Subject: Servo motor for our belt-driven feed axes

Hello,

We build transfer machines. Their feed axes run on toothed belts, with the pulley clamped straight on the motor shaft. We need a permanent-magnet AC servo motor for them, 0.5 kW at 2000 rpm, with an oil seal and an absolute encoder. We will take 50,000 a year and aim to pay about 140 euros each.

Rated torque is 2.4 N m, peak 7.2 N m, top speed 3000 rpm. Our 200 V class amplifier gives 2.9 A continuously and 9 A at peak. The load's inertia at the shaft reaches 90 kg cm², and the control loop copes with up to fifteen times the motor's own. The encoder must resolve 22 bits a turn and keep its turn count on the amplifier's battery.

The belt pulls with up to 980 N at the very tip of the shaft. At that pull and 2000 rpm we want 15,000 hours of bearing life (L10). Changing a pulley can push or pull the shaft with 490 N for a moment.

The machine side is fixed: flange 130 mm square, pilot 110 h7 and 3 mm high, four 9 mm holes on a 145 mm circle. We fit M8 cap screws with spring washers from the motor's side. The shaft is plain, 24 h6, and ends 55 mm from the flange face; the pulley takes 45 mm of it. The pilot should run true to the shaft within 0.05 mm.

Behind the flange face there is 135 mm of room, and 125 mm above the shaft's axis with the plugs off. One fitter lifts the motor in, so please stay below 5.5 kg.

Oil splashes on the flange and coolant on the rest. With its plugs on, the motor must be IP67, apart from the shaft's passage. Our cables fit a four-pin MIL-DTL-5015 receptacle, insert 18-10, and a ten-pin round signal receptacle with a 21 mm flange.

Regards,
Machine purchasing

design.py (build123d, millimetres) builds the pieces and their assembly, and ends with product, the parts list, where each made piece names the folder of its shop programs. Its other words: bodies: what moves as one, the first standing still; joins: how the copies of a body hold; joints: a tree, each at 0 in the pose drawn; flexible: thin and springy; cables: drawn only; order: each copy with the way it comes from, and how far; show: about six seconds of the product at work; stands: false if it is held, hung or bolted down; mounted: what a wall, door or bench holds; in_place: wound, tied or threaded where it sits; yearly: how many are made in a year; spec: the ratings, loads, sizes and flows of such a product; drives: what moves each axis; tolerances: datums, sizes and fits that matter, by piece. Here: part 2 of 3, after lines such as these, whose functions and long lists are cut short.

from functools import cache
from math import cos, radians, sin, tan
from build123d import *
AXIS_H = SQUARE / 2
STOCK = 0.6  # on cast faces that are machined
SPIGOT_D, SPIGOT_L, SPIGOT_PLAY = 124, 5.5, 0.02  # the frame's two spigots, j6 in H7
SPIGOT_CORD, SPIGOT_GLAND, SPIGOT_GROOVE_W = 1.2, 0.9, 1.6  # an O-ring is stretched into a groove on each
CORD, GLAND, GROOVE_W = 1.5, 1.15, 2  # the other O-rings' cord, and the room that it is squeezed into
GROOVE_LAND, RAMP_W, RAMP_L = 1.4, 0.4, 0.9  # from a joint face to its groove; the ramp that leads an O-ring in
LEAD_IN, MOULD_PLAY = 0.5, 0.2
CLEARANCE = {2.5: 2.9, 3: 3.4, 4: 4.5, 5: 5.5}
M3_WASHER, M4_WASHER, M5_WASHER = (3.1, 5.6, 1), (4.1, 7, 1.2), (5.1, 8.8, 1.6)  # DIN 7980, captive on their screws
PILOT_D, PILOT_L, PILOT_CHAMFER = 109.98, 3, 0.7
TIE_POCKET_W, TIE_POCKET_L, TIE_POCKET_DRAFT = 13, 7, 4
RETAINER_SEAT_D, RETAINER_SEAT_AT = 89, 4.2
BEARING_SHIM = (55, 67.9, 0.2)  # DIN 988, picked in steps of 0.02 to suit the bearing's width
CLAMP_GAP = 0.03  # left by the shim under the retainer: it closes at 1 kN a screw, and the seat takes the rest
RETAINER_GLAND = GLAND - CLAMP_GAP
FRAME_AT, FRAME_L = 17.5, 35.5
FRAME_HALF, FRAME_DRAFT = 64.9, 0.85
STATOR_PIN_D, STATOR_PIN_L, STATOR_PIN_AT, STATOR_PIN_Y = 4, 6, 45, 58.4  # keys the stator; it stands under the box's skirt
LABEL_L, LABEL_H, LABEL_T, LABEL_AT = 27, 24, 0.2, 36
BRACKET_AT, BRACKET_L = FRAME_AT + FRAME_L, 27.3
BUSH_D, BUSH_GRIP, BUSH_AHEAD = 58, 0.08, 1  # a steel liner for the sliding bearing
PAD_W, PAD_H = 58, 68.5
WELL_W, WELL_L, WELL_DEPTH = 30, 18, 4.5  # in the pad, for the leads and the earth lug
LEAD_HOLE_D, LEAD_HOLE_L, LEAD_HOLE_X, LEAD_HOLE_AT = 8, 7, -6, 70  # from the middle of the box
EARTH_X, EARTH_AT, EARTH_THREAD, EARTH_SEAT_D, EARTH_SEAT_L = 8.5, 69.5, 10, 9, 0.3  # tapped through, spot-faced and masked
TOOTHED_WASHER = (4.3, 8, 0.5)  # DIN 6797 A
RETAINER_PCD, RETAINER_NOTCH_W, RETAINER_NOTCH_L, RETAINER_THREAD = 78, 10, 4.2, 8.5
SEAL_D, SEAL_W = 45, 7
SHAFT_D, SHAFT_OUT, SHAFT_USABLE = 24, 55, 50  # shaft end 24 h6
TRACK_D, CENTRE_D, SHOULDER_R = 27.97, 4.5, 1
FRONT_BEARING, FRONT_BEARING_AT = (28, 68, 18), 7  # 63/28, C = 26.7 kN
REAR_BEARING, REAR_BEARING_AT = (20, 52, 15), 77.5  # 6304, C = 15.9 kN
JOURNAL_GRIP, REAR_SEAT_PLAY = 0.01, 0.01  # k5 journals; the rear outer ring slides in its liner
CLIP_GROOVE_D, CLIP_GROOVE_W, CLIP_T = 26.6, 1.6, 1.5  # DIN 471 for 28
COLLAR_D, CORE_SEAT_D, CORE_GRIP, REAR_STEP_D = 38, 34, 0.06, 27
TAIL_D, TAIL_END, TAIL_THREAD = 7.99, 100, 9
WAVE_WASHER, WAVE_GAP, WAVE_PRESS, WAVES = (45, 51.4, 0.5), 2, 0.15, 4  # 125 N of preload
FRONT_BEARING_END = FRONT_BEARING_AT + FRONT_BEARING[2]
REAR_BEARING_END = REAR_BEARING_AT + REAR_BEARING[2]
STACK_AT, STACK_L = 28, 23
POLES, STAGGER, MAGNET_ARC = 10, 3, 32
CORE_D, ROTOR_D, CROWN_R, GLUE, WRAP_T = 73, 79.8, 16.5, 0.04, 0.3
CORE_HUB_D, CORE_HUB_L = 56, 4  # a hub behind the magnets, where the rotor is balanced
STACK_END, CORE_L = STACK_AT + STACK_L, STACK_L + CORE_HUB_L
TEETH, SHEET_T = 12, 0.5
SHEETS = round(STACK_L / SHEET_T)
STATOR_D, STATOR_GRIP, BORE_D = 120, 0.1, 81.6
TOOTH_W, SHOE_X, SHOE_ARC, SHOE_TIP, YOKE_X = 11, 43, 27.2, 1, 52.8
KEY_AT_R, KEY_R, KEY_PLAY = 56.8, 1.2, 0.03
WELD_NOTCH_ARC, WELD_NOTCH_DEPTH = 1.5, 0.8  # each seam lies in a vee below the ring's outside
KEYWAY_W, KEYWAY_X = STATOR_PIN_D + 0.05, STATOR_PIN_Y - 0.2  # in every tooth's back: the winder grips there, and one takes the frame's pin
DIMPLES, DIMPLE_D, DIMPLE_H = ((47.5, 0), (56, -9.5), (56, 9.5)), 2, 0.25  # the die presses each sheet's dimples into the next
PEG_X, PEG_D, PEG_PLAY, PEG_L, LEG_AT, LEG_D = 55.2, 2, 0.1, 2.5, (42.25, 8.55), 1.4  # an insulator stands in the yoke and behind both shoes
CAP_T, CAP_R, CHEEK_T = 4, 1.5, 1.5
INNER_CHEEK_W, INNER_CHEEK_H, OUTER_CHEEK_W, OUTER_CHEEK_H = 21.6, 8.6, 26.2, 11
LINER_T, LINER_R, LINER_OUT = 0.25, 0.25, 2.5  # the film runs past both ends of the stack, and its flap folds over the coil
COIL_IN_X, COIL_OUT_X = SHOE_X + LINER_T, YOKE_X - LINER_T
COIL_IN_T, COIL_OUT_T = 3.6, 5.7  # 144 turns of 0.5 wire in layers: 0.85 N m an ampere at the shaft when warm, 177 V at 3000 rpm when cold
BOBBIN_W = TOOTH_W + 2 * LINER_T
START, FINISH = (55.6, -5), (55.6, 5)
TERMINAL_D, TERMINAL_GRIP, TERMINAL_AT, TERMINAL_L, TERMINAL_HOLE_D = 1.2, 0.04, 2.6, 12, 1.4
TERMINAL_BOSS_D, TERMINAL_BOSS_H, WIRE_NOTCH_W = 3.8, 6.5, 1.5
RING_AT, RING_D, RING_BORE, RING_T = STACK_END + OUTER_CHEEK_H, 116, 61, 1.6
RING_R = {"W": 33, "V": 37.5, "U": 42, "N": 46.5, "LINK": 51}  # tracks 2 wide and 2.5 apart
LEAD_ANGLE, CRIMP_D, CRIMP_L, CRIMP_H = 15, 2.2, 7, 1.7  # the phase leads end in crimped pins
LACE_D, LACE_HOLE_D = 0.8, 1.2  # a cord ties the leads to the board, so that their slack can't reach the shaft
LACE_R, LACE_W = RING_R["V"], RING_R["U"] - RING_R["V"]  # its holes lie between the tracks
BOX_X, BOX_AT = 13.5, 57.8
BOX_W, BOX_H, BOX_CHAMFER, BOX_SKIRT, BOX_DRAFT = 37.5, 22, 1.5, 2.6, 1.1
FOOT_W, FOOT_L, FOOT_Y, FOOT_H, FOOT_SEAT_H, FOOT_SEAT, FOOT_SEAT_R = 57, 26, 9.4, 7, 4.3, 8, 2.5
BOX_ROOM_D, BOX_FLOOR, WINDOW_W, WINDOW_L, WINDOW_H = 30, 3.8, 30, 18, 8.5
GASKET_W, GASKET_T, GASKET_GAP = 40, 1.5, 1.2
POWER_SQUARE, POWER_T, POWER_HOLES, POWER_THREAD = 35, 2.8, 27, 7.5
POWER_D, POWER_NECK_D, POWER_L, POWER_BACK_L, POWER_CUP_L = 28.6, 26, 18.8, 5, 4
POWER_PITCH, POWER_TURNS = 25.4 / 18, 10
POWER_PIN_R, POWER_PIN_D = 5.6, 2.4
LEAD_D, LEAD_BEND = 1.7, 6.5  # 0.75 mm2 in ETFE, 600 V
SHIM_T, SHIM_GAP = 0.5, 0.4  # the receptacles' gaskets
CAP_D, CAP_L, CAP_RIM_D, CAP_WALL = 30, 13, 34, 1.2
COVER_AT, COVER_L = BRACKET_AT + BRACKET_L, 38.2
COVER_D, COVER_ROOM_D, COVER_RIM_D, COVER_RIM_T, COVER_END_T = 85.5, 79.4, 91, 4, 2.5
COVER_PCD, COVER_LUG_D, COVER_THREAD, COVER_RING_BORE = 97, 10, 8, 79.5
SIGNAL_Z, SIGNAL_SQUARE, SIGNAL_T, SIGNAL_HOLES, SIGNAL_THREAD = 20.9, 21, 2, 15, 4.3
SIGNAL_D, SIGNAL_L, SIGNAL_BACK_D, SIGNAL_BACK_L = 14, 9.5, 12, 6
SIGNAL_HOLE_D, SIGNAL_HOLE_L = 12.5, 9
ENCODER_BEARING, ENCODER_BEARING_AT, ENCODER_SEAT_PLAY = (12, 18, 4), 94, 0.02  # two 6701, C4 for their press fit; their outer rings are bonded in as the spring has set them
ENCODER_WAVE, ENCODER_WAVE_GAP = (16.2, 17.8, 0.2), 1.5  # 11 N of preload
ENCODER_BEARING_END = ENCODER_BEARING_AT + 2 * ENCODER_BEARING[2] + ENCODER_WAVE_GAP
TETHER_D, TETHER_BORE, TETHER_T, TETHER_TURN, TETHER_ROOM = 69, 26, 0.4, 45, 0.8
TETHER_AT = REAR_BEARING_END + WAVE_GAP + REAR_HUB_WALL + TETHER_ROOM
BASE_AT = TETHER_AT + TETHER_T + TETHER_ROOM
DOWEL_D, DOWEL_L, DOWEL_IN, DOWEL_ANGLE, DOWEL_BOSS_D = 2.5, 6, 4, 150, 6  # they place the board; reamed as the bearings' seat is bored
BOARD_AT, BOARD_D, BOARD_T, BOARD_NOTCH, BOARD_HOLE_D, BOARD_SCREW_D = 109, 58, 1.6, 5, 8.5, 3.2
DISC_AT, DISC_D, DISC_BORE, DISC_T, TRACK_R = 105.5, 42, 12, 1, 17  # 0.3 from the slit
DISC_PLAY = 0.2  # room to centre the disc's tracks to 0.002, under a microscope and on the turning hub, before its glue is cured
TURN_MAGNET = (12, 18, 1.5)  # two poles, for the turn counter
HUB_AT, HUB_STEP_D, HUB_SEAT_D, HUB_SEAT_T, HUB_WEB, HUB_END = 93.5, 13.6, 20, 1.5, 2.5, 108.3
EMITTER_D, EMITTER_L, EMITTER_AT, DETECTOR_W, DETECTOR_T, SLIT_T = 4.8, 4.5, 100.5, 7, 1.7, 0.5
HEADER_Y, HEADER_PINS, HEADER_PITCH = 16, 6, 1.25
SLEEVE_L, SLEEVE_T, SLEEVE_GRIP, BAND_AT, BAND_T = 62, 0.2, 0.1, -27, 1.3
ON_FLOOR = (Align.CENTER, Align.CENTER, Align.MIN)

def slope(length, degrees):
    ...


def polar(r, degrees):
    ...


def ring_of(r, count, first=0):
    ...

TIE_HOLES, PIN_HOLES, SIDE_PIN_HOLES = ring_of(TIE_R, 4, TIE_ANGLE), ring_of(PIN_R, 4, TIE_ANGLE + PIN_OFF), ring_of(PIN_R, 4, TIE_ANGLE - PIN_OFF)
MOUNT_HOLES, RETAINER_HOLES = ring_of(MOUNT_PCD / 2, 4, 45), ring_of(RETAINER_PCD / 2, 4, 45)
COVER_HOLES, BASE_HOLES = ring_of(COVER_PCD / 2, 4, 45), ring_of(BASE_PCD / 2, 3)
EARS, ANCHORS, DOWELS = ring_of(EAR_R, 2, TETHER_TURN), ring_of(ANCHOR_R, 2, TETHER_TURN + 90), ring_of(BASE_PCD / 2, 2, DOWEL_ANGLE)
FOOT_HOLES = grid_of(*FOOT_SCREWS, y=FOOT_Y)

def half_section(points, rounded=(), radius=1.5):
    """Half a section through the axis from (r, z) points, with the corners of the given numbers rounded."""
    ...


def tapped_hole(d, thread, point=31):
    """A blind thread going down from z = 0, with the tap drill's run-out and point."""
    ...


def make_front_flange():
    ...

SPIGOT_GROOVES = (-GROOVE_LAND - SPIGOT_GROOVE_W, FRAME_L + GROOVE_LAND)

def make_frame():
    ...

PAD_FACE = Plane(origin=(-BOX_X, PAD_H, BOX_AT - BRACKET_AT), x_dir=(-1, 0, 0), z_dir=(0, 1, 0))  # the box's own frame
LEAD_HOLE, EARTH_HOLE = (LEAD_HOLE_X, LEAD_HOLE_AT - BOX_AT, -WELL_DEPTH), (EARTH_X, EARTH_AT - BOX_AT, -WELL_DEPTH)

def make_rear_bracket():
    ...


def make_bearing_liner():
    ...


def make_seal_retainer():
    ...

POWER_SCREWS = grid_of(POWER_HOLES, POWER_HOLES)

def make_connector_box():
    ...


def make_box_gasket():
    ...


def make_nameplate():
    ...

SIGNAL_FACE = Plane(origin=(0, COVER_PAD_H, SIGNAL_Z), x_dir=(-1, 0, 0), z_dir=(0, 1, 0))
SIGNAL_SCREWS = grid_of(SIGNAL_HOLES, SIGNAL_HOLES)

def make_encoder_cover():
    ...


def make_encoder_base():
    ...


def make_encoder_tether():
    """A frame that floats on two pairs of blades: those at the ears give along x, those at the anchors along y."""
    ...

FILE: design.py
def make_encoder_board():
    with BuildPart() as board:
        with BuildSketch():
            Circle(BOARD_D / 2)
            with Locations((0, -BOARD_D / 2)):
                SlotCenterToCenter(2 * BOARD_NOTCH, BOARD_NOTCH, rotation=90, mode=Mode.SUBTRACT)
            for places, d in (([(0, 0)], BOARD_HOLE_D), (BASE_HOLES, BOARD_SCREW_D), (DOWELS, DOWEL_D)):
                with Locations(*places):
                    Circle(d / 2, mode=Mode.SUBTRACT)
        extrude(amount=BOARD_T)
    return board.part


HUB_L, HUB_BORE, HUB_BORE_L, HUB_WELL_D = HUB_END - HUB_AT, 8, TAIL_END - HUB_AT, 7.5
HUB_SEAT, HUB_PILOT_R = DISC_AT - HUB_AT, (DISC_BORE - DISC_PLAY) / 2
HUB_JOURNAL_R, HUB_STEP = (ENCODER_BEARING[0] + JOURNAL_GRIP) / 2, ENCODER_BEARING_END - HUB_AT
HUB_BODY = [(HUB_JOURNAL_R - 0.3, 0), (HUB_JOURNAL_R, 0.3), (HUB_JOURNAL_R, HUB_STEP), (HUB_STEP_D / 2, HUB_STEP), (HUB_STEP_D / 2, HUB_SEAT - HUB_SEAT_T), (HUB_SEAT_D / 2, HUB_SEAT - HUB_SEAT_T)]
HUB_NOSE = [(HUB_PILOT_R - 0.3, HUB_L), (HUB_PILOT_R, HUB_L - 0.3), (HUB_PILOT_R, HUB_SEAT), (HUB_SEAT_D / 2, HUB_SEAT)]
HUB_SOCKET = [(HUB_BORE / 2 + 0.3, 0), (HUB_BORE / 2, 0.3), (HUB_BORE / 2, HUB_BORE_L), (CLEARANCE[4] / 2, HUB_BORE_L)]


def make_encoder_hub():
    with BuildPart() as hub:
        revolve(half_section([*HUB_BODY, *HUB_NOSE[::-1], (0, HUB_L), (0, HUB_BORE_L), *HUB_SOCKET[-2::-1]]), Axis.Z)
        with Locations((0, 0, HUB_L)):
            CounterBoreHole(CLEARANCE[4] / 2, HUB_WELL_D / 2, HUB_L - HUB_BORE_L - HUB_WEB)
    return hub.part


# ---------------------------------------------------------------- rotor
FRONT_JOURNAL_D, REAR_JOURNAL_D = FRONT_BEARING[0] + JOURNAL_GRIP, REAR_BEARING[0] + JOURNAL_GRIP
SHOULDER_AT, CLIP_GROOVE_AT = SHAFT_USABLE - SHAFT_OUT, FRONT_BEARING_AT - CLIP_GROOVE_W
# Each step of the shaft: diameter, start, end, lead-in. They rise from both ends to the collar.
SHAFT_FRONT = [(SHAFT_D, -SHAFT_OUT, SHOULDER_AT, 0.8), (TRACK_D, SHOULDER_AT, FRONT_BEARING_AT, 0.8),
               (FRONT_JOURNAL_D, FRONT_BEARING_AT, FRONT_BEARING_END, 0), (COLLAR_D, FRONT_BEARING_END, STACK_AT, 0.3)]
SHAFT_REAR = [(TAIL_D, TAIL_END, REAR_BEARING_END, 0.5), (REAR_JOURNAL_D, REAR_BEARING_END, REAR_BEARING_AT, 0.5),
              (REAR_STEP_D, REAR_BEARING_AT, STACK_AT + CORE_L, 0.3), (CORE_SEAT_D + CORE_GRIP, STACK_AT + CORE_L, STACK_AT, 0.5)]


def stepped(steps):
    """The (r, z) outline of shaft steps."""
    points = []
    for d, start, end, lead in steps:
        if lead:
            points.append((d / 2 - lead, start))
        points += [(d / 2, start + (lead if end > start else -lead)), (d / 2, end)]
    return points


def make_shaft():
    with BuildPart() as shaft:
        revolve(half_section([(0, -SHAFT_OUT), *stepped(SHAFT_FRONT), *stepped(SHAFT_REAR)[::-1], (0, TAIL_END)], rounded=(3,), radius=SHOULDER_R), Axis.Z)
        revolve(half_section([(0, -SHAFT_OUT), (CENTRE_D / 2, -SHAFT_OUT), (0, slope(CENTRE_D / 2, 60) - SHAFT_OUT)]), Axis.Z, mode=Mode.SUBTRACT)
        # Circlip groove and the thread for the encoder's hub
        with BuildSketch(Plane.XY.offset(CLIP_GROOVE_AT)):
            Circle(COLLAR_D / 2)
            Circle(CLIP_GROOVE_D / 2, mode=Mode.SUBTRACT)
        extrude(amount=CLIP_GROOVE_W, mode=Mode.SUBTRACT)
        with Locations((0, 0, TAIL_END)):
            add(tapped_hole(4, TAIL_THREAD), mode=Mode.SUBTRACT)
    return shaft.part


CORE_HUB = stepped([(CORE_HUB_D, CORE_L, STACK_L, LEAD_IN), (CORE_D, STACK_L, STACK_L - 1, 0.3)])
CORE_RIM = stepped([(CORE_D, 0, STACK_L - 1, 0.3)])
CORE_BORE = [(CORE_SEAT_D / 2 + LEAD_IN, 0), (CORE_SEAT_D / 2, LEAD_IN), (CORE_SEAT_D / 2, CORE_L)]


def make_rotor_core():
    with BuildPart() as core:
        revolve(half_section([*CORE_RIM[:-1], *CORE_HUB[::-1], *CORE_BORE[::-1]]), Axis.Z)
    return core.part


def make_magnet():  # thin at its edges against cogging
    with BuildPart() as magnet:
        with BuildSketch():
            with Locations((ROTOR_D / 2 - CROWN_R, 0)):
                Circle(CROWN_R)
            Polygon((0, 0), polar(ROTOR_D, -MAGNET_ARC / 2), polar(ROTOR_D, MAGNET_ARC / 2), align=None, mode=Mode.INTERSECT)
            Circle(CORE_D / 2 + GLUE, mode=Mode.SUBTRACT)
        extrude(amount=STACK_L / 2)
    return magnet.part


def make_magnet_wrap():
    with BuildPart() as wrap:
        for thickness, mode in ((WRAP_T, Mode.ADD), (0, Mode.SUBTRACT)):
            with BuildSketch():
                RegularPolygon(ROTOR_D / 2 - CROWN_R, POLES)
                offset(amount=CROWN_R + thickness)
            extrude(amount=STACK_L / 2, mode=mode)
    return wrap.part


# ---------------------------------------------------------------- stator
PITCH = 360 / TEETH


def make_lamination():
    side, bore, back = PITCH / 2, BORE_D / 2, STATOR_D / 2
    with BuildPart() as sheet:
        with BuildSketch():
            with BuildLine():
                flank = Polyline(polar(bore, SHOE_ARC / 2), polar(bore + SHOE_TIP, SHOE_ARC / 2), (SHOE_X, TOOTH_W / 2), (YOKE_X, TOOTH_W / 2),
                                 (YOKE_X, slope(YOKE_X, side)), polar(back - WELD_NOTCH_DEPTH, side), polar(back, side - WELD_NOTCH_ARC))
                mirror(flank, Plane.XZ)
                ThreePointArc(polar(bore, -SHOE_ARC / 2), (bore, 0), polar(bore, SHOE_ARC / 2))
                ThreePointArc(polar(back, WELD_NOTCH_ARC - side), (back, 0), polar(back, side - WELD_NOTCH_ARC))
            make_face()
            with Locations(polar(KEY_AT_R, side)):
                Circle(KEY_R)
            with Locations(polar(KEY_AT_R, -side)):
                Circle(KEY_R + KEY_PLAY, mode=Mode.SUBTRACT)
            with Locations((KEYWAY_X, 0)):
                RectangleRounded(KEYWAY_W, KEYWAY_W, 0.3, align=(Align.MIN, Align.CENTER), mode=Mode.SUBTRACT)
            with Locations((PEG_X, 0)):
                Circle(PEG_D / 2, mode=Mode.SUBTRACT)
        extrude(amount=SHEET_T)
        with Locations(*DIMPLES):
            Cylinder(DIMPLE_D / 2, SHEET_T + DIMPLE_H, align=ON_FLOOR)
            Cylinder(DIMPLE_D / 2, DIMPLE_H, align=ON_FLOOR, mode=Mode.SUBTRACT)
    return sheet.part


@cache
def insulator_hollow():
    """Under the saddle."""
    with BuildPart() as hollow:
        with BuildSketch():
            with Locations(((SHOE_X + YOKE_X) / 2, 0)):
                RectangleRounded(YOKE_X - SHOE_X - 0.6, TOOTH_W - 2 * CHEEK_T, 1)
        extrude(amount=CAP_T - CHEEK_T, taper=2)
        fillet(hollow.edges().group_by(Axis.Z)[-1], 0.5)
    return hollow.part


def make_insulator():
    """An end of the bobbin: z = 0 lies on the end of the stack."""
    with BuildPart() as insulator:
        # Saddle for the turns, between two cheeks
        with BuildSketch(Plane.YZ.offset(SHOE_X - CHEEK_T / 2)) as saddle:
            Rectangle(TOOTH_W, CAP_T, align=(Align.CENTER, Align.MIN))
            fillet(saddle.vertices().group_by(Axis.Y)[-1], CAP_R)
        extrude(amount=YOKE_X - SHOE_X + CHEEK_T)
        for x, width, height in ((SHOE_X - CHEEK_T / 2, INNER_CHEEK_W, INNER_CHEEK_H), (YOKE_X + CHEEK_T / 2, OUTER_CHEEK_W, OUTER_CHEEK_H)):
            with BuildSketch():
                with Locations((x, 0)):
                    Rectangle(CHEEK_T, width)
            extrude(amount=height, taper=1)
        add(insulator_hollow(), mode=Mode.SUBTRACT)
        # Sockets for the terminal pins, each with a notch in the cheek for its wire
        with Locations((YOKE_X + CHEEK_T / 2, 0)):
            Box(PEG_X + PEG_D - YOKE_X - CHEEK_T, FINISH[1] - START[1], CHEEK_T, align=(Align.MIN, Align.CENTER, Align.MIN))
        with Locations(START, FINISH):
            Cone(TERMINAL_BOSS_D / 2, TERMINAL_BOSS_D / 2 - 0.12, TERMINAL_BOSS_H, align=ON_FLOOR)
            with Locations((0, 0, TERMINAL_BOSS_H)):
                CounterSinkHole((TERMINAL_D - TERMINAL_GRIP) / 2, TERMINAL_D / 2 + 0.3, TERMINAL_BOSS_H - TERMINAL_AT, 90)
        with BuildSketch(Plane.XY.offset(TERMINAL_BOSS_H)):
            with Locations(*[(YOKE_X + CHEEK_T / 2, y) for _, y in (START, FINISH)]):
                Rectangle(2 * CHEEK_T, WIRE_NOTCH_W)
        extrude(amount=OUTER_CHEEK_H - TERMINAL_BOSS_H, taper=-2, mode=Mode.SUBTRACT)
        # Peg and legs
        for places, d in (([(PEG_X, 0)], PEG_D - PEG_PLAY), ([LEG_AT, (LEG_AT[0], -LEG_AT[1])], LEG_D)):
            with Locations(*[(x, y, -PEG_L) for x, y in places]):
                Cylinder(d / 2, PEG_L, align=ON_FLOOR)
        chamfer(insulator.edges().group_by(Axis.Z)[0], 0.3)
    return insulator.part


# The middle of the film: along the shoe, the flank and the yoke, and back over the coil
COIL_SLANT = (COIL_OUT_T - COIL_IN_T) / (COIL_OUT_X - COIL_IN_X)
LINER_PATH = [(SHOE_X + LINER_T / 2, INNER_CHEEK_W / 2), (SHOE_X + LINER_T / 2, (TOOTH_W + LINER_T) / 2), (YOKE_X - LINER_T / 2, (TOOTH_W + LINER_T) / 2),
              *[(x, (BOBBIN_W + LINER_T) / 2 + COIL_IN_T + COIL_SLANT * (x - COIL_IN_X)) for x in (YOKE_X - LINER_T / 2, COIL_IN_X + LINER_T)]]
LINER_L = STACK_L + 2 * LINER_OUT


def make_slot_liner():
    with BuildPart() as liner:
        with BuildSketch():
            with BuildLine():
                FilletPolyline(*LINER_PATH, radius=LINER_R + LINER_T / 2)
            trace(line_width=LINER_T)
        extrude(amount=LINER_L / 2, both=True)
    return liner.part


def make_coil():
    length = STACK_L + 2 * CAP_T
    with BuildPart() as coil:
        for x, thickness in ((COIL_IN_X, COIL_IN_T), (COIL_OUT_X, COIL_OUT_T)):
            with BuildSketch(Plane.YZ.offset(x)):
                RectangleRounded(BOBBIN_W + 2 * thickness, length + 2 * thickness, CAP_R + thickness)
        loft(ruled=True)
        with BuildSketch(Plane.YZ.offset(COIL_IN_X)):
            RectangleRounded(BOBBIN_W, length, CAP_R)
        extrude(amount=COIL_OUT_X - COIL_IN_X, mode=Mode.SUBTRACT)
        ends = coil.edges().group_by(Axis.X)
        chamfer(ends[0] + ends[-1], LINER_R)
    return coil.part


TERMINALS = [[tuple(Vector(end).rotate(Axis.Z, tooth * PITCH))[:2] for end in (START, FINISH)] for tooth in range(TEETH)]
LEAD_PINS = {phase: polar(RING_R[phase], LEAD_ANGLE) for phase in "UVW"}
LACE_HOLES = [(0, LACE_R + side * LACE_W / 2) for side in (-1, 1)]


def make_connection_board():
    with BuildPart() as board:
        with BuildSketch():
            Circle(RING_D / 2)
            Circle(RING_BORE / 2, mode=Mode.SUBTRACT)
            with Locations(*[end for ends in TERMINALS for end in ends], *LEAD_PINS.values()):
                Circle(TERMINAL_HOLE_D / 2, mode=Mode.SUBTRACT)
            with Locations(*LACE_HOLES):
                Circle(LACE_HOLE_D / 2, mode=Mode.SUBTRACT)
        extrude(amount=RING_T)
    return board.part


# ---------------------------------------------------------------- bought parts
def make_ring(bore, outside, width):
    with BuildPart() as ring:
        Cylinder(outside / 2, width, align=ON_FLOOR)
        Hole(bore / 2)
    return ring.part


def ball_set(bore, outside):
    """Pitch radius and ball diameter of a deep-groove bearing."""
    return (bore + outside) / 4, 0.3 * (outside - bore)


def make_inner_ring(bore, outside, width):
    pitch, ball = ball_set(bore, outside)
    with BuildPart() as ring:
        add(make_ring(bore, 2 * pitch - 0.6 * ball, width))
        chamfer(ring.edges().filter_by(GeomType.CIRCLE).sort_by(SortBy.RADIUS)[:2], ball / 12)
        with Locations((0, 0, width / 2)):
            Torus(pitch, ball / 2 + 0.02, mode=Mode.SUBTRACT)
    return ring.part


def make_outer_ring(bore, outside, width):
    pitch, ball = ball_set(bore, outside)
    gap, land, shield = pitch - 0.3 * ball + 0.2, pitch + 0.3 * ball, width / 32
    with BuildPart() as ring:
        revolve(half_section([(gap, shield), (land, shield), (land, 0), (outside / 2, 0), (outside / 2, width), (land, width), (land, width - shield), (gap, width - shield),
                              (gap, width - 2 * shield), (land - 0.1, width - 2 * shield), (land - 0.1, 2 * shield), (gap, 2 * shield)], rounded=(3, 4), radius=ball / 10), Axis.Z)
        with Locations((0, 0, width / 2)):
            Torus(pitch, ball / 2)
    return ring.part


def make_oil_seal():
    """Its open side, with the sprung lip, faces the oil outside the motor; the dust lip faces the bearing."""
    out, lip = SEAL_D / 2 + 0.1, TRACK_D / 2 - 0.25
    with BuildPart() as seal:
        revolve(half_section([(out, 0.4), (out, SEAL_W - 0.8), (out - 0.4, SEAL_W), (out - 3, SEAL_W), (out - 3.2, SEAL_W - 0.3), (lip + 0.1, SEAL_W - 0.3), (lip + 0.1, SEAL_W - 0.7),
                              (lip + 1.4, SEAL_W - 2.2), (lip, 2), (lip + 1, 0.8), (lip + 3, 0.8), (lip + 2.6, SEAL_W - 2.2), (out - 2, SEAL_W - 2.2), (out - 1.8, 0), (out - 0.4, 0)]), Axis.Z)
        with Locations((0, 0, 2.2)):
            Torus(lip + 3.1, 0.9)  # garter spring
    return seal.part


def make_o_ring(bore, cord=CORD):
    with BuildPart() as ring:
        Torus((bore + cord) / 2, cord / 2)
    return ring.part


def make_pin(d, length):
    with BuildPart() as pin:
        Cylinder(d / 2, length, align=ON_FLOOR)
        chamfer(pin.edges().filter_by(GeomType.CIRCLE), d / 10)
    return pin.part


def make_lead_terminal():  # z = 0 on the board; its barrel is crimped on the wire and on the insulation
    with BuildPart() as terminal:
        with Locations((0, 0, -RING_T - 1.2)):
            Cylinder(TERMINAL_D / 2, RING_T + 1.2 + CRIMP_H, align=ON_FLOOR)
        Cylinder(CRIMP_D / 2 - 0.1, CRIMP_H, align=ON_FLOOR)
        with BuildSketch(Plane.XZ.offset(CRIMP_D / 2 + 0.2)):
            with Locations((0, CRIMP_H)):
                Circle(CRIMP_D / 2)
        extrude(amount=-CRIMP_L - CRIMP_D / 2 - 0.2)
    return terminal.part


def make_lead_lacing():  # z = 0 under the board; one turn round the three leads, without its knot
    with BuildSketch(Plane.YZ.shift_origin((0, 0, -LACE_D / 2))) as loop:
        Rectangle(LACE_W, RING_T + 2 * LEAD_D + LACE_D, align=(Align.CENTER, Align.MIN))
        fillet(loop.vertices().group_by(Axis.Y)[-1], LEAD_D + LACE_D / 2)
        fillet(loop.vertices().group_by(Axis.Y)[0], LACE_HOLE_D / 2)
    path = loop.sketch.wire()
    with BuildPart() as lacing:
        with BuildSketch(Plane(path @ 0, z_dir=path % 0)):
            Circle(LACE_D / 2)
        sweep(path=path)
    return lacing.part


def make_circlip():
    r = CLIP_GROOVE_D / 2
    with BuildPart() as clip:
        with BuildSketch():
            with Locations((0, -0.8)):
                Circle(r + 2.7)
            with Locations((0, r + 1.8)):
                RectangleRounded(11, 6, 2)
                with GridLocations(6.4, 0, 2, 1):
                    Circle(1, mode=Mode.SUBTRACT)
                Rectangle(2, 8, mode=Mode.SUBTRACT)
            Circle(r, mode=Mode.SUBTRACT)
        extrude(amount=CLIP_T)
    return clip.part


def make_wave_washer(bore, outside, thickness, gap):
    height = gap + 2 * WAVE_PRESS - thickness
    with BuildLine() as rims:
        for r in (bore / 2, outside / 2):
            Spline(*[(*polar(r, a), height * (1 - cos(radians(WAVES * a))) / 2) for a in range(0, 360, 9)], periodic=True)
    with BuildPart() as washer:
        add(Solid.extrude(Face.make_surface_from_curves(*rims.edges()), (0, 0, thickness)))
    return washer.part


def make_toothed_washer():
    with BuildPart() as washer:
        add(make_ring(*TOOTHED_WASHER))
        with PolarLocations(TOOTHED_WASHER[1] / 2, 8):
            Box(1.8, 1.2, 2, mode=Mode.SUBTRACT)
    return washer.part


def make_cap_screw(d, length):
    head, key = {2.5: (4.5, 2), 3: (5.5, 2.5), 4: (7, 3), 5: (8.5, 4)}[d]
    tip = 0.12 * d
    with BuildPart() as screw:
        revolve(half_section([(0, -length), (d / 2 - tip, -length), (d / 2, tip - length), (d / 2, 0), (head / 2, 0), (head / 2, 0.9 * d), (0.45 * head, d), (0, d)]), Axis.Z)
        with BuildSketch(Plane.XY.offset(d)):
            RegularPolygon(key / 2, 6, major_radius=False)
        extrude(amount=-0.55 * d, mode=Mode.SUBTRACT)
    return screw.part


def receptacle_flange(square, holes, hole_d, bore=0):
    with BuildSketch() as flange:
        RectangleRounded(square, square, 2)
        with GridLocations(holes, holes, 2, 2):
            Circle(hole_d / 2, mode=Mode.SUBTRACT)
        if bore:
            Circle(bore / 2, mode=Mode.SUBTRACT)
    return flange.sketch


def make_shim(square, holes, hole_d, bore):
    with BuildPart() as shim:
        extrude(receptacle_flange(square, holes, hole_d, bore), amount=SHIM_T)
    return shim.part


POWER_PINS = ring_of(POWER_PIN_R, 4, 45)
SIGNAL_PINS = [*ring_of(3.8, 8, 22.5), (-1.1, 0), (1.1, 0)]


def make_power_receptacle():
    top, well = POWER_T + POWER_L, POWER_T + 4
    ridges = [(POWER_D / 2 - depth, well + (turn + part) * POWER_PITCH) for turn in range(POWER_TURNS) for part, depth in ((0, 0), (0.2, 0), (0.6, 0.7))]
    with BuildPart() as shell:
        extrude(receptacle_flange(POWER_SQUARE, POWER_HOLES, 3.2), amount=POWER_T)
        revolve(half_section([(0, -POWER_BACK_L), (12.5, -POWER_BACK_L), (12.5, 0), (POWER_NECK_D / 2, 0), (POWER_NECK_D / 2, POWER_T + 3), *ridges,
                              (POWER_D / 2, top - 0.7), (POWER_D / 2 - 0.7, top), (12, top), (12, well), (0, well)]), Axis.Z)
        with Locations((0, 12, well)):
            Box(2, 2.4, top - well - 1, align=ON_FLOOR)  # key
        with Locations(*[(x, y, -POWER_BACK_L - POWER_CUP_L) for x, y in POWER_PINS]):
            Cylinder(POWER_PIN_D / 2, POWER_BACK_L + POWER_CUP_L + top - 3, align=ON_FLOOR)
            Cylinder(POWER_PIN_D / 2 + 0.6, POWER_CUP_L, align=ON_FLOOR)
    return shell.part


def make_signal_receptacle():
    top = SIGNAL_T + SIGNAL_L
    with BuildPart() as shell:
        extrude(receptacle_flange(SIGNAL_SQUARE, SIGNAL_HOLES, CLEARANCE[2.5]), amount=SIGNAL_T)
        revolve(half_section([(0, -SIGNAL_BACK_L), (SIGNAL_BACK_D / 2, -SIGNAL_BACK_L), (SIGNAL_BACK_D / 2, 0), (SIGNAL_D / 2, 0), (SIGNAL_D / 2, top - 0.5), (SIGNAL_D / 2 - 0.5, top),
                              (SIGNAL_D / 2 - 1.2, top), (SIGNAL_D / 2 - 1.2, SIGNAL_T + 2), (0, SIGNAL_T + 2)]), Axis.Z)
        with Locations((0, SIGNAL_D / 2 - 1.2, SIGNAL_T + 2)):
            Box(1.2, 1.4, SIGNAL_L - 3, align=ON_FLOOR)  # key
        with Locations(*[(x, y, -SIGNAL_BACK_L - 2.5) for x, y in SIGNAL_PINS]):
            Cylinder(0.5, SIGNAL_BACK_L + top, align=ON_FLOOR)
    return shell.part


def make_dust_cap():
    bore, bead = POWER_D / 2 + 0.05, POWER_D / 2 - 0.2
    with BuildPart() as cap:
        revolve(half_section([(0, 0), (bore, 0), (bore, -6), (bead, -7), (bead, -8), (bore, -9), (bore, CAP_WALL - CAP_L), (CAP_D / 2, CAP_WALL - CAP_L), (CAP_D / 2, -1), (CAP_D / 2 + 1, 0), (CAP_RIM_D / 2, 0),
                              (CAP_RIM_D / 2, CAP_WALL), (0, CAP_WALL)]), Axis.Z)
    return cap.part


LUG_T, LUG_L, LUG_H = 0.8, 12, 4.5


def make_earth_lug():
    with BuildPart() as lug:
        with BuildSketch():
            Circle(4)
            Rectangle(LUG_L / 2, 3.4, align=(Align.MIN, Align.CENTER))
            Circle(2.15, mode=Mode.SUBTRACT)
        extrude(amount=LUG_T)
        with BuildSketch(Plane.XY):
            with Locations((LUG_L / 2, 0)):
                Circle(1.9)
        extrude(amount=LUG_H)
    return lug.part


def make_lead_bush():  # slit, with a barb that springs out under the bracket's wall
    r, neck = (LEAD_HOLE_D - MOULD_PLAY) / 2, 5.6
    with BuildPart() as bush:
        revolve(half_section([(r - 1, -neck - 1.5), (r - 0.4, -neck - 1.5), (r + 0.5, -neck), (r, -neck), (r, 0), (r + 1, 0), (r + 1, 1), (r - 1, 1)], rounded=(7,), radius=0.8), Axis.Z)
        with Locations((0, 0, -1)):
            Box(1.5, 2 * LEAD_HOLE_D, 2 * neck, align=(Align.CENTER, Align.CENTER, Align.MAX), mode=Mode.SUBTRACT)
    return bush.part


def make_code_disc():
    with BuildPart() as disc:
        add(make_ring(DISC_BORE, DISC_D, DISC_T))
        chamfer(disc.edges().filter_by(GeomType.CIRCLE), 0.2)
    return disc.part


def make_emitter():
    r = EMITTER_D / 2
    with BuildPart() as emitter:
        revolve(half_section([(0, 0), (r, 0), (r, EMITTER_L), (0, EMITTER_L)], rounded=(2,), radius=r - 0.4), Axis.Z)
        with Locations((-1, 0, 1), (1, 0, 1)):
            Box(0.5, r + 3, 0.5, align=(Align.CENTER, Align.MAX, Align.CENTER))
    return emitter.part


def make_block(w, l, h):
    with BuildPart() as block:
        Box(w, l, h, align=ON_FLOOR)
    return block.part


# JST GH: header SM06B-GHS-TB, which opens toward -y, and housing GHR-06V-S
HEADER_W, HEADER_L, HEADER_H, PLUG_W, PLUG_L, PLUG_OUT = 10.75, 4.05, 4.25, 8.75, 5.7, 2.6
SOCKET_W, SOCKET_H, SOCKET_Z, PLUG_GRIP = 8, 2.4, 1.9, 0.06


def make_header():
    with BuildPart() as header:
        Box(HEADER_W, HEADER_L, HEADER_H, align=(Align.CENTER, Align.MIN, Align.MIN))
        with Locations((0, 0, SOCKET_Z)):
            Box(SOCKET_W, 2 * (PLUG_L - PLUG_OUT), SOCKET_H, mode=Mode.SUBTRACT)
            with Locations((0, 0, SOCKET_H / 2)):
                Box(3, 2 * (PLUG_L - PLUG_OUT), 1, mode=Mode.SUBTRACT)  # keyway
    return header.part


def make_plug():
    ahead = (Align.CENTER, Align.MIN, Align.CENTER)
    with BuildPart() as plug:
        Box(SOCKET_W + PLUG_GRIP, PLUG_L, SOCKET_H, align=ahead)
        with Locations((0, 0, SOCKET_H / 2)):
            Box(2.9, PLUG_L, 0.9, align=ahead)  # key
        Box(PLUG_W, 1.5, SOCKET_H + 0.6, align=ahead)  # grip
    return plug.part


def make_sleeve():
    with BuildPart() as sleeve:
        add(make_ring(SHAFT_D - SLEEVE_GRIP, SHAFT_D + 2 * SLEEVE_T, SLEEVE_L + 10))
        split(bisect_by=Plane((0, 0, SLEEVE_L), z_dir=(0.2, -0.3, 1)), keep=Keep.BOTTOM)
    return sleeve.part


# ---------------------------------------------------------------- places
MOTOR = Plane(origin=(0, 0, AXIS_H), x_dir=(-1, 0, 0), z_dir=(0, 1, 0)).location
FLIP = Rotation(180, 0, 0)


def station(at, x=0, y=0, turn=0):
    return MOTOR * Location((x, y, at), (0, 0, turn))


BOX = station(BRACKET_AT) * PAD_FACE.location
POWER = BOX * Pos(0, 0, BOX_H + SHIM_GAP)
SIGNAL = station(COVER_AT) * SIGNAL_FACE.location * Pos(0, 0, SHIM_GAP)
EARTH_SEAT = BOX * Location(EARTH_HOLE, (0, 0, -125)) * Pos(0, 0, -EARTH_SEAT_L)
EARTH = EARTH_SEAT * Pos(0, 0, TOOTHED_WASHER[2])
HEADER = station(BOARD_AT + BOARD_T, y=HEADER_Y)
PLUG = HEADER * Pos(0, -PLUG_OUT, SOCKET_Z)
EMITTER = station(EMITTER_AT, y=-TRACK_R)
ENCODER_BEARINGS = [station(at) for at in (ENCODER_BEARING_AT, ENCODER_BEARING_END - ENCODER_BEARING[2])]
CRIMPS = {phase: station(RING_AT + RING_T, x, y, LEAD_ANGLE) for phase, (x, y) in LEAD_PINS.items()}
LABEL = station(LABEL_AT, x=FRAME_HALF - slope(BRACKET_AT + STOCK - LABEL_AT, FRAME_DRAFT)) * Rotation(0, 90 + FRAME_DRAFT, 0)

M5_SEATS = [*[station(TIE_POCKET_L, x, y) * FLIP for x, y in TIE_HOLES], *[station(COVER_AT, x, y) for x, y in TIE_HOLES]]
M3_SEATS = [*[BOX * Pos(x, y, FOOT_SEAT_H) for x, y in FOOT_HOLES], *[POWER * Pos(x, y, POWER_T) for x, y in POWER_SCREWS],
            *[station(BOARD_AT + BOARD_T, x, y) for x, y in BASE_HOLES], *[station(TETHER_AT + TETHER_T, x, y) for x, y in EARS]]
M4_SEATS = [EARTH * Pos(0, 0, LUG_T), station(TAIL_END + HUB_WEB), *[station(COVER_AT + COVER_RIM_T, x, y) for x, y in COVER_HOLES]]

if __name__ == "__main__":
    lamination, insulator, coil, magnet, wrap = make_lamination(), make_insulator(), make_coil(), make_magnet(), make_magnet_wrap()
    slot_liner, terminal, crimp = make_slot_liner(), make_pin(TERMINAL_D, TERMINAL_L), make_lead_terminal()
    frame_ring, dowel = make_o_ring(SPIGOT_D - SPIGOT_GLAND - SPIGOT_CORD, SPIGOT_CORD), make_pin(DOWEL_D, DOWEL_L)
    small_inner, small_outer = make_inner_ring(*ENCODER_BEARING), make_outer_ring(*ENCODER_BEARING)
    m3_washer, m4_washer, m5_washer = make_ring(*M3_WASHER), make_ring(*M4_WASHER), make_ring(*M5_WASHER)
    m25x6, m3x6, m3x8, m3x10, m4x10 = make_cap_screw(2.5, 6), make_cap_screw(3, 6), make_cap_screw(3, 8), make_cap_screw(3, 10), make_cap_screw(4, 10)
    m4x12, m5x25, m5x40 = make_cap_screw(4, 12), make_cap_screw(5, 25), make_cap_screw(5, 40)
    assembly = Compound(children=[
        station(0) * make_front_flange(),  # Front flange-1
        station(FRAME_AT) * make_frame(),  # Frame-1
        station(BRACKET_AT) * make_rear_bracket(),  # Rear bracket-1
        station(-PILOT_L) * make_seal_retainer(),  # Seal retainer-1
        station(-PILOT_L) * make_oil_seal(),  # Oil seal-1
        LABEL * make_nameplate(),  # Nameplate-1
        *[seat * m5_washer for seat in M5_SEATS],  # M5 washer
        *[seat * Pos(0, 0, M5_WASHER[2]) * m5x25 for seat in M5_SEATS[:4]],  # Flange screw
        *[seat * Pos(0, 0, M5_WASHER[2]) * m5x40 for seat in M5_SEATS[4:]],  # Bracket screw
        *[station(RETAINER_NOTCH_L - PILOT_L, x, y) * FLIP * m4x10 for x, y in RETAINER_HOLES],  # Retainer screw
        *[station(FRAME_AT + z + SPIGOT_GROOVE_W / 2) * frame_ring for z in SPIGOT_GROOVES],  # Frame O-ring
        station(0, y=STATOR_PIN_Y) * Location((0, 0, STATOR_PIN_AT), (-90, 0, 0)) * make_pin(STATOR_PIN_D, STATOR_PIN_L),  # Stator pin-1
        station(REAR_BEARING_AT - BUSH_AHEAD) * make_bearing_liner(),  # Bearing liner-1
        station(FRONT_BEARING_AT - BEARING_SHIM[2]) * make_ring(*BEARING_SHIM),  # Bearing shim-1
        station(RETAINER_SEAT_AT + (RETAINER_GLAND - CLAMP_GAP) / 2) * make_o_ring(FRONT_BEARING[1]),  # Retainer O-ring-1
        station(0) * make_shaft(),  # Shaft-1
        station(STACK_AT) * make_rotor_core(),  # Rotor core-1
        *[station(STACK_AT + row * STACK_L / 2, turn=pole * 360 / POLES + row * STAGGER) * magnet for row in (0, 1) for pole in range(POLES)],  # Magnet
        *[station(STACK_AT + row * STACK_L / 2, turn=row * STAGGER) * wrap for row in (0, 1)],  # Magnet wrap
        station(FRONT_BEARING_AT) * make_inner_ring(*FRONT_BEARING),  # Front bearing inner ring-1
        station(FRONT_BEARING_AT) * make_outer_ring(*FRONT_BEARING),  # Front bearing outer ring-1
        station(REAR_BEARING_AT) * make_inner_ring(*REAR_BEARING),  # Rear bearing inner ring-1
        station(REAR_BEARING_AT) * make_outer_ring(*REAR_BEARING),  # Rear bearing outer ring-1
        station(FRONT_BEARING_AT - CLIP_T) * make_circlip(),  # Circlip-1
        station(REAR_BEARING_END - WAVE_PRESS) * make_wave_washer(*WAVE_WASHER, WAVE_GAP),  # Wave washer-1
        *[station(STACK_AT + k * SHEET_T, turn=tooth * PITCH) * lamination for tooth in range(TEETH) for k in range(SHEETS)],  # Lamination
        *[station(STACK_AT + STACK_L / 2, turn=tooth * PITCH) * side * slot_liner for tooth in range(TEETH) for side in (Location(), FLIP)],  # Slot liner
        *[station(at, turn=tooth * PITCH) * end * insulator for tooth in range(TEETH) for at, end in ((STACK_AT, FLIP), (STACK_END, Location()))],  # Insulator
        *[station(STACK_AT + STACK_L / 2, turn=tooth * PITCH) * coil for tooth in range(TEETH)],  # Coil
        *[station(STACK_END + TERMINAL_AT, x, y) * terminal for ends in TERMINALS for x, y in ends],  # Terminal pin
        station(RING_AT) * make_connection_board(),  # Connection board-1
        *[place * crimp for place in CRIMPS.values()],  # Lead terminal
        station(RING_AT, y=LACE_R) * make_lead_lacing(),  # Lead lacing-1
        BOX * Pos(*LEAD_HOLE) * make_lead_bush(),  # Lead bush-1
        EARTH_SEAT * make_toothed_washer(),  # Toothed washer-1
        EARTH * make_earth_lug(),  # Earth lug-1
        *[seat * m4_washer for seat in M4_SEATS],  # M4 washer
        M4_SEATS[0] * Pos(0, 0, M4_WASHER[2]) * m4x10,  # Earth screw-1
        BOX * Pos(0, FOOT_Y, (GASKET_GAP - GASKET_T) / 2) * make_box_gasket(),  # Box gasket-1
        BOX * make_connector_box(),  # Connector box-1
        POWER * Pos(0, 0, -(SHIM_T + SHIM_GAP) / 2) * make_shim(POWER_SQUARE, POWER_HOLES, 3.2, POWER_NECK_D),  # Power gasket-1
        POWER * make_power_receptacle(),  # Power receptacle-1
        *[seat * m3_washer for seat in M3_SEATS],  # M3 washer
        *[seat * Pos(0, 0, M3_WASHER[2]) * m3x10 for seat in M3_SEATS[:8]],  # Box screw
        POWER * Pos(0, 0, POWER_T + POWER_L) * make_dust_cap(),  # Dust cap-1
        station(BASE_AT) * make_encoder_base(),  # Encoder base-1
        station(TETHER_AT, turn=TETHER_TURN) * make_encoder_tether(),  # Encoder tether-1
        *[station(TETHER_AT, x, y) * FLIP * m3x6 for x, y in ANCHORS],  # Tether screw
        *[seat * Pos(0, 0, M3_WASHER[2]) * m3x8 for seat in M3_SEATS[11:]],  # Encoder screw
        *[place * small_inner for place in ENCODER_BEARINGS],  # Encoder bearing inner ring
        *[place * small_outer for place in ENCODER_BEARINGS],  # Encoder bearing outer ring
        station(ENCODER_BEARING_AT + ENCODER_BEARING[2] - WAVE_PRESS) * make_wave_washer(*ENCODER_WAVE, ENCODER_WAVE_GAP),  # Encoder wave washer-1
        *[station(BOARD_AT - DOWEL_IN, x, y) * dowel for x, y in DOWELS],  # Board dowel
        station(DISC_AT + DISC_T) * make_ring(*TURN_MAGNET),  # Turn magnet-1
        EMITTER * make_emitter(),  # Emitter-1
        station(HUB_AT) * make_encoder_hub(),  # Encoder hub-1
        station(DISC_AT) * make_code_disc(),  # Code disc-1
        M4_SEATS[1] * Pos(0, 0, M4_WASHER[2]) * m4x10,  # Hub screw-1
        station(BOARD_AT) * make_encoder_board(),  # Encoder board-1
        station(BOARD_AT - DETECTOR_T, y=-TRACK_R) * make_block(DETECTOR_W, DETECTOR_W, DETECTOR_T),  # Detector-1
        station(BOARD_AT - DETECTOR_T - SLIT_T, y=-TRACK_R) * make_block(DETECTOR_W - 1, DETECTOR_W - 1, SLIT_T),  # Fixed slit-1
        HEADER * make_header(),  # Encoder header-1
        PLUG * make_plug(),  # Encoder plug-1
        *[seat * Pos(0, 0, M3_WASHER[2]) * m3x8 for seat in M3_SEATS[8:11]],  # Board screw
        station(COVER_AT + GROOVE_LAND + GROOVE_W / 2) * make_o_ring(COVER_RING_BORE),  # Cover O-ring-1
        station(COVER_AT) * make_encoder_cover(),  # Encoder cover-1
        *[seat * Pos(0, 0, M4_WASHER[2]) * m4x12 for seat in M4_SEATS[2:]],  # Cover screw
        SIGNAL * Pos(0, 0, -(SHIM_T + SHIM_GAP) / 2) * make_shim(SIGNAL_SQUARE, SIGNAL_HOLES, CLEARANCE[2.5], SIGNAL_HOLE_D),  # Signal gasket-1
        SIGNAL * make_signal_receptacle(),  # Signal receptacle-1
        *[SIGNAL * Pos(x, y, SIGNAL_T) * m25x6 for x, y in SIGNAL_SCREWS],  # Signal screw
        station(SHOULDER_AT - 1) * FLIP * make_sleeve(),  # Shaft sleeve-1
        station(BAND_AT) * make_ring(SHAFT_D - 0.2, SHAFT_D + 2 * (SLEEVE_T + BAND_T), 1.5),  # Rubber band-1
    ])


def point(place, x=0, y=0, z=0):
    return [round(v, 2) for v in (place * Pos(x, y, z)).position]


def way(place, x=0, y=0, z=0):
    return [round(b - a, 2) for a, b in zip(point(place), point(place, x, y, z))]


def through(place, *stations):
    """Points of a cable in the frame of a place: each is ((x, y, z), (direction))."""
    return [["housing", point(place, *at), way(place, *heading)] for at, heading in stations]


def copies(name, count, first=1):
    return [f"{name}-{first + k}" for k in range(count)]


FRONT, REAR, UP = [0, -1, 0], [0, 1, 0], [0, 0, 1]


def put(names, side=None, travel=0):
    return {"put": [names] if isinstance(names, str) else names, **({"from": side, "travel": travel} if side else {})}


def with_washer(screw, washer, side):
    return {"group": f"{screw} with washer", "steps": [put(screw), put(washer, [-v for v in side], 45)]}


def screwed(screws, side, travel):
    return [put(f"@{screw} with washer", side, travel) for screw in screws]


def tooth_steps(tooth):
    sheets = copies("Lamination", SHEETS, tooth * SHEETS + 1)
    return {"group": f"tooth {tooth + 1}", "steps": [
        put(sheets[0]), *[put(sheet, REAR, 2) for sheet in sheets[1:]],
        *[put(f"Slot liner-{2 * tooth + n}", way(station(0, turn=tooth * PITCH), y=side), 10) for n, side in ((1, 1), (2, -1))],
        put(f"Insulator-{2 * tooth + 1}", FRONT, 15), put(f"Insulator-{2 * tooth + 2}", REAR, 15), put(copies("Terminal pin", 2, 2 * tooth + 1), REAR, 10),
        {"put": [f"Coil-{tooth + 1}"], "in_place": "wound"}]}


def coil_end(tooth, pin):
    """From a coil through the cheek's notch to the pin that it is wrapped on."""
    (x, y), at = pin, STACK_END + TERMINAL_BOSS_H + 1.5
    return {"d": 0.6, "finish": "copper", "through": through(station(at, turn=tooth * PITCH), ((COIL_OUT_X, y, 0), (1, 0, 0)), ((x - TERMINAL_D / 2, y, 0), (1, 0, 0)))}


def phase_lead(phase, colour, lane, pin):
    """From its terminal along the board and under the lacing, through the bracket's hole and the box to a solder cup. Its loop lets the receptacle come out to be soldered."""
    cup, r, low, high = BOX_H + SHIM_GAP - POWER_BACK_L - POWER_CUP_L, RING_R[phase], RING_AT + RING_T + CRIMP_H, LEAD_HOLE_AT + lane
    x, y = LEAD_HOLE[0], LEAD_HOLE[1] + lane
    laced = (0, LACE_R - lane / 2, RING_AT + RING_T + LEAD_D * (0.5 if lane else 1.4))  # the middle lead lies on the other two
    turn_x, turn_y, top = -BOX_X - LEAD_HOLE_X - LEAD_BEND, LACE_R - 3 - 1.7 * lane, PAD_H - WELL_DEPTH - LEAD_HOLE_L - LEAD_BEND
    return {"d": LEAD_D, "finish": f"{colour} plastic", "through": [
        *through(CRIMPS[phase], ((0, CRIMP_L, CRIMP_H), (0, 1, 0))),
        *through(MOTOR, ((*polar(r - 1, 60), low), (*polar(1, 150), 0)), (laced, (-1, 0, 0)), ((turn_x, turn_y, low), (-1, 0, 0)),
                 ((turn_x - (top - turn_y) / 2, (top + turn_y) / 2, (low + high) / 2), (0, 1, 0.3)), ((turn_x, top, high), (1, 0, 0))),
        *through(BOX, ((x, y, -WELL_DEPTH - LEAD_HOLE_L), (0, 0, 1)), ((x, y, -3.5), (0, 0, 1)), ((*POWER_PINS[pin], cup), (0, 0, 1)))]}


def earth_lead(pin):
    """From the lug round the box's floor to its solder cup. The loop lets the receptacle come out."""
    r, z = BOX_ROOM_D / 2 - 3.5, BOX_FLOOR + 2.5
    return {"d": LEAD_D, "finish": "green plastic", "through": [
        *through(EARTH, ((LUG_L / 2, 0, LUG_H), (0, 0, 1))), *through(BOX, ((r, -2.5, z + 1.5), (0.2, -1, 0)), ((0.5, -r, z), (-1, 0, 0)), ((1.5 - r, -4.4, z - 0.5), (0, 1, 0))),
        *through(POWER, ((*POWER_PINS[pin], -POWER_BACK_L - POWER_CUP_L), (0, 0, 1)))]}


def signal_wire(k, colour):
    """From the plug to a pin of the signal receptacle, with a loop that lets the cover come off."""
    x, loop_x, loop_y, at = (k - (HEADER_PINS - 1) / 2) * HEADER_PITCH, 8.5, -2, 114
    r, pin = loop_x - x, sorted(SIGNAL_PINS[:4] + SIGNAL_PINS[8:])[k]
    return {"d": 1, "finish": f"{colour} plastic", "through": [
        *through(PLUG, ((x, 0, 0), (0, -1, 0))),
        *through(MOTOR, ((x, loop_y, at), (0, -1, 0)), ((loop_x, loop_y - r, at), (1, 0, 0)), ((loop_x + r, loop_y, at), (0, 1, 0)), ((loop_x + r, HEADER_Y, at), (0, 1, 0)),
                 ((-x, BOARD_D / 2, at - 1), (0, 1, 0)), ((-pin[0], BOARD_D / 2 + 4.5, BOARD_AT - 0.5), (0, 0, -1))),
        *through(SIGNAL, ((*pin, -SIGNAL_BACK_L - 2.5), (0, 0, 1)))]}


def emitter_wire(side, pad, colour):
    """From a lead of the emitter round the disc's rim and through the board's notch to its pad."""
    top, r = BOARD_AT + BOARD_T, DISC_D / 2 + 4
    return {"d": 0.8, "finish": f"{colour} plastic", "through": [
        *through(EMITTER, ((side, -EMITTER_D / 2 - 3, 1), (0, -1, 0))),
        *through(MOTOR, ((side, -r, EMITTER_AT + 3.6), (0, 0, 1)), ((side, -r, top), (0, 0, 1)), (((pad[0] + side) / 2, (pad[1] - r) / 2, top + 3.5 + side / 2), (pad[0] - side, pad[1] + r, 0)),
                 ((*pad, top), (0, 0, -1)))]}


BLACK, PLATED = "black paint", "zinc steel"
ROTOR = ["Shaft-1", "Rotor core-1", *copies("Magnet", 2 * POLES), *copies("Magnet wrap", 2), "Front bearing inner ring-1", "Rear bearing inner ring-1",
         "Circlip-1", "Encoder hub-1", *copies("Encoder bearing inner ring", 2), "Code disc-1", "Turn magnet-1", "Hub screw-1", "M4 washer-2", "Shaft sleeve-1", "Rubber band-1"]

product = {
    "name": "AC servo motor, 130 frame, 0.5 kW",
    "yearly": 50000,
    "pieces": {
        "Front flange": {"folder": "front_flange", "material": "aluminium A380", "finish": "aluminium"},
        "Frame": {"folder": "frame", "material": "aluminium A380", "finish": BLACK},
        "Rear bracket": {"folder": "rear_bracket", "material": "aluminium A380", "finish": BLACK},
        "Seal retainer": {"folder": "seal_retainer", "material": "aluminium A380", "finish": "#77787c aluminium"},
        "Connector box": {"folder": "connector_box", "material": "aluminium A380", "finish": BLACK},
        "Encoder cover": {"folder": "encoder_cover", "material": "aluminium A380", "finish": BLACK},
        "Shaft": {"folder": "shaft", "material": "steel C45", "finish": "polished steel"},
        "Rotor core": {"folder": "rotor_core", "material": "structural steel S355", "finish": "steel"},
        "Lamination": {"folder": "lamination", "material": "electrical steel M400-50A", "finish": "steel"},
        "Insulator": {"folder": "insulator", "material": "PBT-GF30 V0", "finish": "#e4d8b8 plastic"},
        "Connection board": {"folder": "connection_board", "material": "FR4", "finish": "green plastic"},
        "Bearing liner": {"folder": "bearing_liner", "material": "structural steel S355", "finish": "steel"},
        "Encoder hub": {"folder": "encoder_hub", "material": "stainless steel 303", "finish": "stainless steel"},
        "Encoder base": {"folder": "encoder_base", "material": "aluminium A380", "finish": "aluminium"},
        "Encoder tether": {"folder": "encoder_tether", "material": "stainless spring steel 301", "finish": "stainless steel", "flexible": True},
        "Encoder board": {"folder": "encoder_board", "material": "FR4", "finish": "green plastic"},
        "Box gasket": {"folder": "box_gasket", "material": "rubber NBR", "finish": "black rubber"},
        "Nameplate": {"folder": "nameplate", "material": "PET", "finish": "#dcdcdc plastic"},
        "Coil": {"bought": "enamelled copper wire 0.5, class F, 144 turns", "material": "copper", "finish": "copper", "grams": 25},
        # The film is bought on the roll; the winder cuts and creases it as it lays it in
        "Slot liner": {"bought": "slot insulation film, class F polyester-aramid laminate 0.25 x 28", "material": "PET", "finish": "#f0ece0 plastic", "flexible": True},
        "Terminal pin": {"bought": "knurled terminal pin 1.2 x 12, tinned brass", "material": "brass", "finish": "tin"},
        "Lead terminal": {"bought": "right-angle board-in crimp terminal for 0.75 mm2, 10 A", "material": "brass", "finish": "tin"},
        "Lead lacing": {"bought": "polyester lacing cord 0.8, class F", "material": "PET", "finish": "white plastic", "flexible": True},
        "Stator pin": {"bought": "ISO2338 4x6"},
        "Board dowel": {"bought": "ISO2338 2.5x6"},
        "Magnet": {"bought": "neodymium arc magnet N40UH 21 x 11.5 x 3.4, nickel plated", "material": "neodymium", "finish": "nickel", "grams": 4.8},
        "Magnet wrap": {"bought": "aramid cord in epoxy", "material": "aramid", "finish": "#d8c878 plastic", "grams": 1.1},  # the cord is bought and wound here
        **{f"{name} bearing {ring} ring": {"bought": f"ball bearing {size}", "material": "bearing steel 100Cr6", "finish": "steel", "grams": grams}
           for name, size, masses in (("Front", "63/28-2Z C3, 28 x 68 x 18", (80, 205)), ("Rear", "6304-2Z C3, 20 x 52 x 15", (40, 105)), ("Encoder", "6701-2Z P5 C4, 12 x 18 x 4", (1, 2)))
           for ring, grams in zip(("inner", "outer"), masses)},
        "Bearing shim": {"bought": "shim ring DIN 988 55 x 68 x 0.2", "material": "spring steel", "finish": "steel"},
        "Circlip": {"bought": "circlip DIN 471 28 x 1.5", "material": "spring steel", "finish": "blackened steel", "flexible": True},
        "Wave washer": {"bought": "wave spring washer 45 x 51.4 x 0.5, 4 waves, free height 3.6", "material": "spring steel", "finish": "blackened steel", "flexible": True},
        "Encoder wave washer": {"bought": "wave spring washer 16.2 x 17.8 x 0.2, 4 waves, free height 1.9", "material": "spring steel", "finish": "blackened steel", "flexible": True},
        "Oil seal": {"bought": "shaft seal TC 28 x 45 x 7, NBR", "material": "rubber NBR", "finish": "black rubber", "grams": 12},
        "Frame O-ring": {"bought": "ORING 121x1.2", "material": "rubber NBR"},
        "Retainer O-ring": {"bought": "ORING 68x1.5", "material": "rubber NBR"},
        "Cover O-ring": {"bought": "ORING 79.5x1.5", "material": "rubber NBR"},
        "Power receptacle": {"bought": "receptacle MS3102A18-10P, 4 pins, 23 A 500 V", "material": "aluminium", "finish": "#26282a paint", "grams": 38},
        "Power gasket": {"bought": "flange gasket for shell 18, NBR 0.5", "material": "rubber NBR", "finish": "black rubber"},
        "Signal receptacle": {"bought": "round receptacle, 10 pins, 3 A, flange 21", "material": "brass", "finish": "nickel", "grams": 16},
        "Signal gasket": {"bought": "flange gasket 21, NBR 0.5", "material": "rubber NBR", "finish": "black rubber"},
        "Earth lug": {"bought": "flag ring terminal M4 for 0.75 mm2", "material": "copper", "finish": "tin"},
        "Toothed washer": {"bought": "toothed lock washer DIN 6797 A 4.3", "material": "spring steel", "finish": PLATED},
        "Turn magnet": {"bought": "bonded neodymium ring magnet 18 x 12 x 1.5, two poles across", "material": "neodymium", "finish": "black paint", "grams": 1.3},
        "Code disc": {"bought": "glass code disc 42 x 12 x 1, nonius tracks of 1024 lines", "material": "glass", "finish": "clear", "grams": 3.2},
        "Fixed slit": {"bought": "glass slit mask 6 x 6 x 0.5", "material": "glass", "finish": "clear"},
        "Emitter": {"bought": "infrared LED 850 nm with lens, 20 mA", "material": "glass", "finish": "clear", "grams": 0.4},
        "Detector": {"bought": "photodiode array chip for nonius discs, 3.3 V, QFN 7 x 7", "material": "epoxy", "finish": "black plastic", "grams": 0.2},
        "Encoder header": {"bought": "header JST SM06B-GHS-TB, 6 pins", "material": "PA6", "finish": "white plastic"},
        "Encoder plug": {"bought": "plug JST GHR-06V-S, 6 pins", "material": "PA6", "finish": "white plastic"},
        "Flange screw": {"bought": "ISO4762 M5x25", "finish": PLATED},
        "Bracket screw": {"bought": "ISO4762 M5x40", "finish": PLATED},
        "Retainer screw": {"bought": "ISO4762 M4x10", "finish": PLATED},  # 2 N m, with a thread-locking patch
        "Cover screw": {"bought": "ISO4762 M4x12", "finish": PLATED},
        "Hub screw": {"bought": "ISO4762 M4x10", "finish": PLATED},
        "Earth screw": {"bought": "ISO4762 M4x10", "finish": PLATED},
        "Box screw": {"bought": "ISO4762 M3x10", "finish": PLATED},
        "Board screw": {"bought": "ISO4762 M3x8", "finish": PLATED},
        "Encoder screw": {"bought": "ISO4762 M3x8", "finish": PLATED},
        "Tether screw": {"bought": "ISO4762 M3x6", "finish": PLATED},  # with a thread-locking patch
        "Signal screw": {"bought": "ISO4762 M2.5x6", "finish": PLATED},  # with a thread-locking patch
        **{f"M{d} washer": {"bought": f"captive spring washer DIN 7980 M{d}", "material": "spring steel", "finish": PLATED} for d in (3, 4, 5)},
        "Lead bush": {"bought": "snap bush (grommet) for a hole of 8", "material": "PA6", "finish": "black plastic", "flexible": True},
        "Dust cap": {"bought": "dust cap for shell 18", "material": "LDPE", "finish": "#d8341e plastic", "flexible": True},
        "Shaft sleeve": {"bought": "guard sleeve 24 x 62, clear film 0.2", "material": "PET", "finish": "clear", "flexible": True},
        "Rubber band": {"bought": "rubber band 1.5 x 1.3", "material": "rubber NR", "finish": "#d08a3c rubber"},
    },
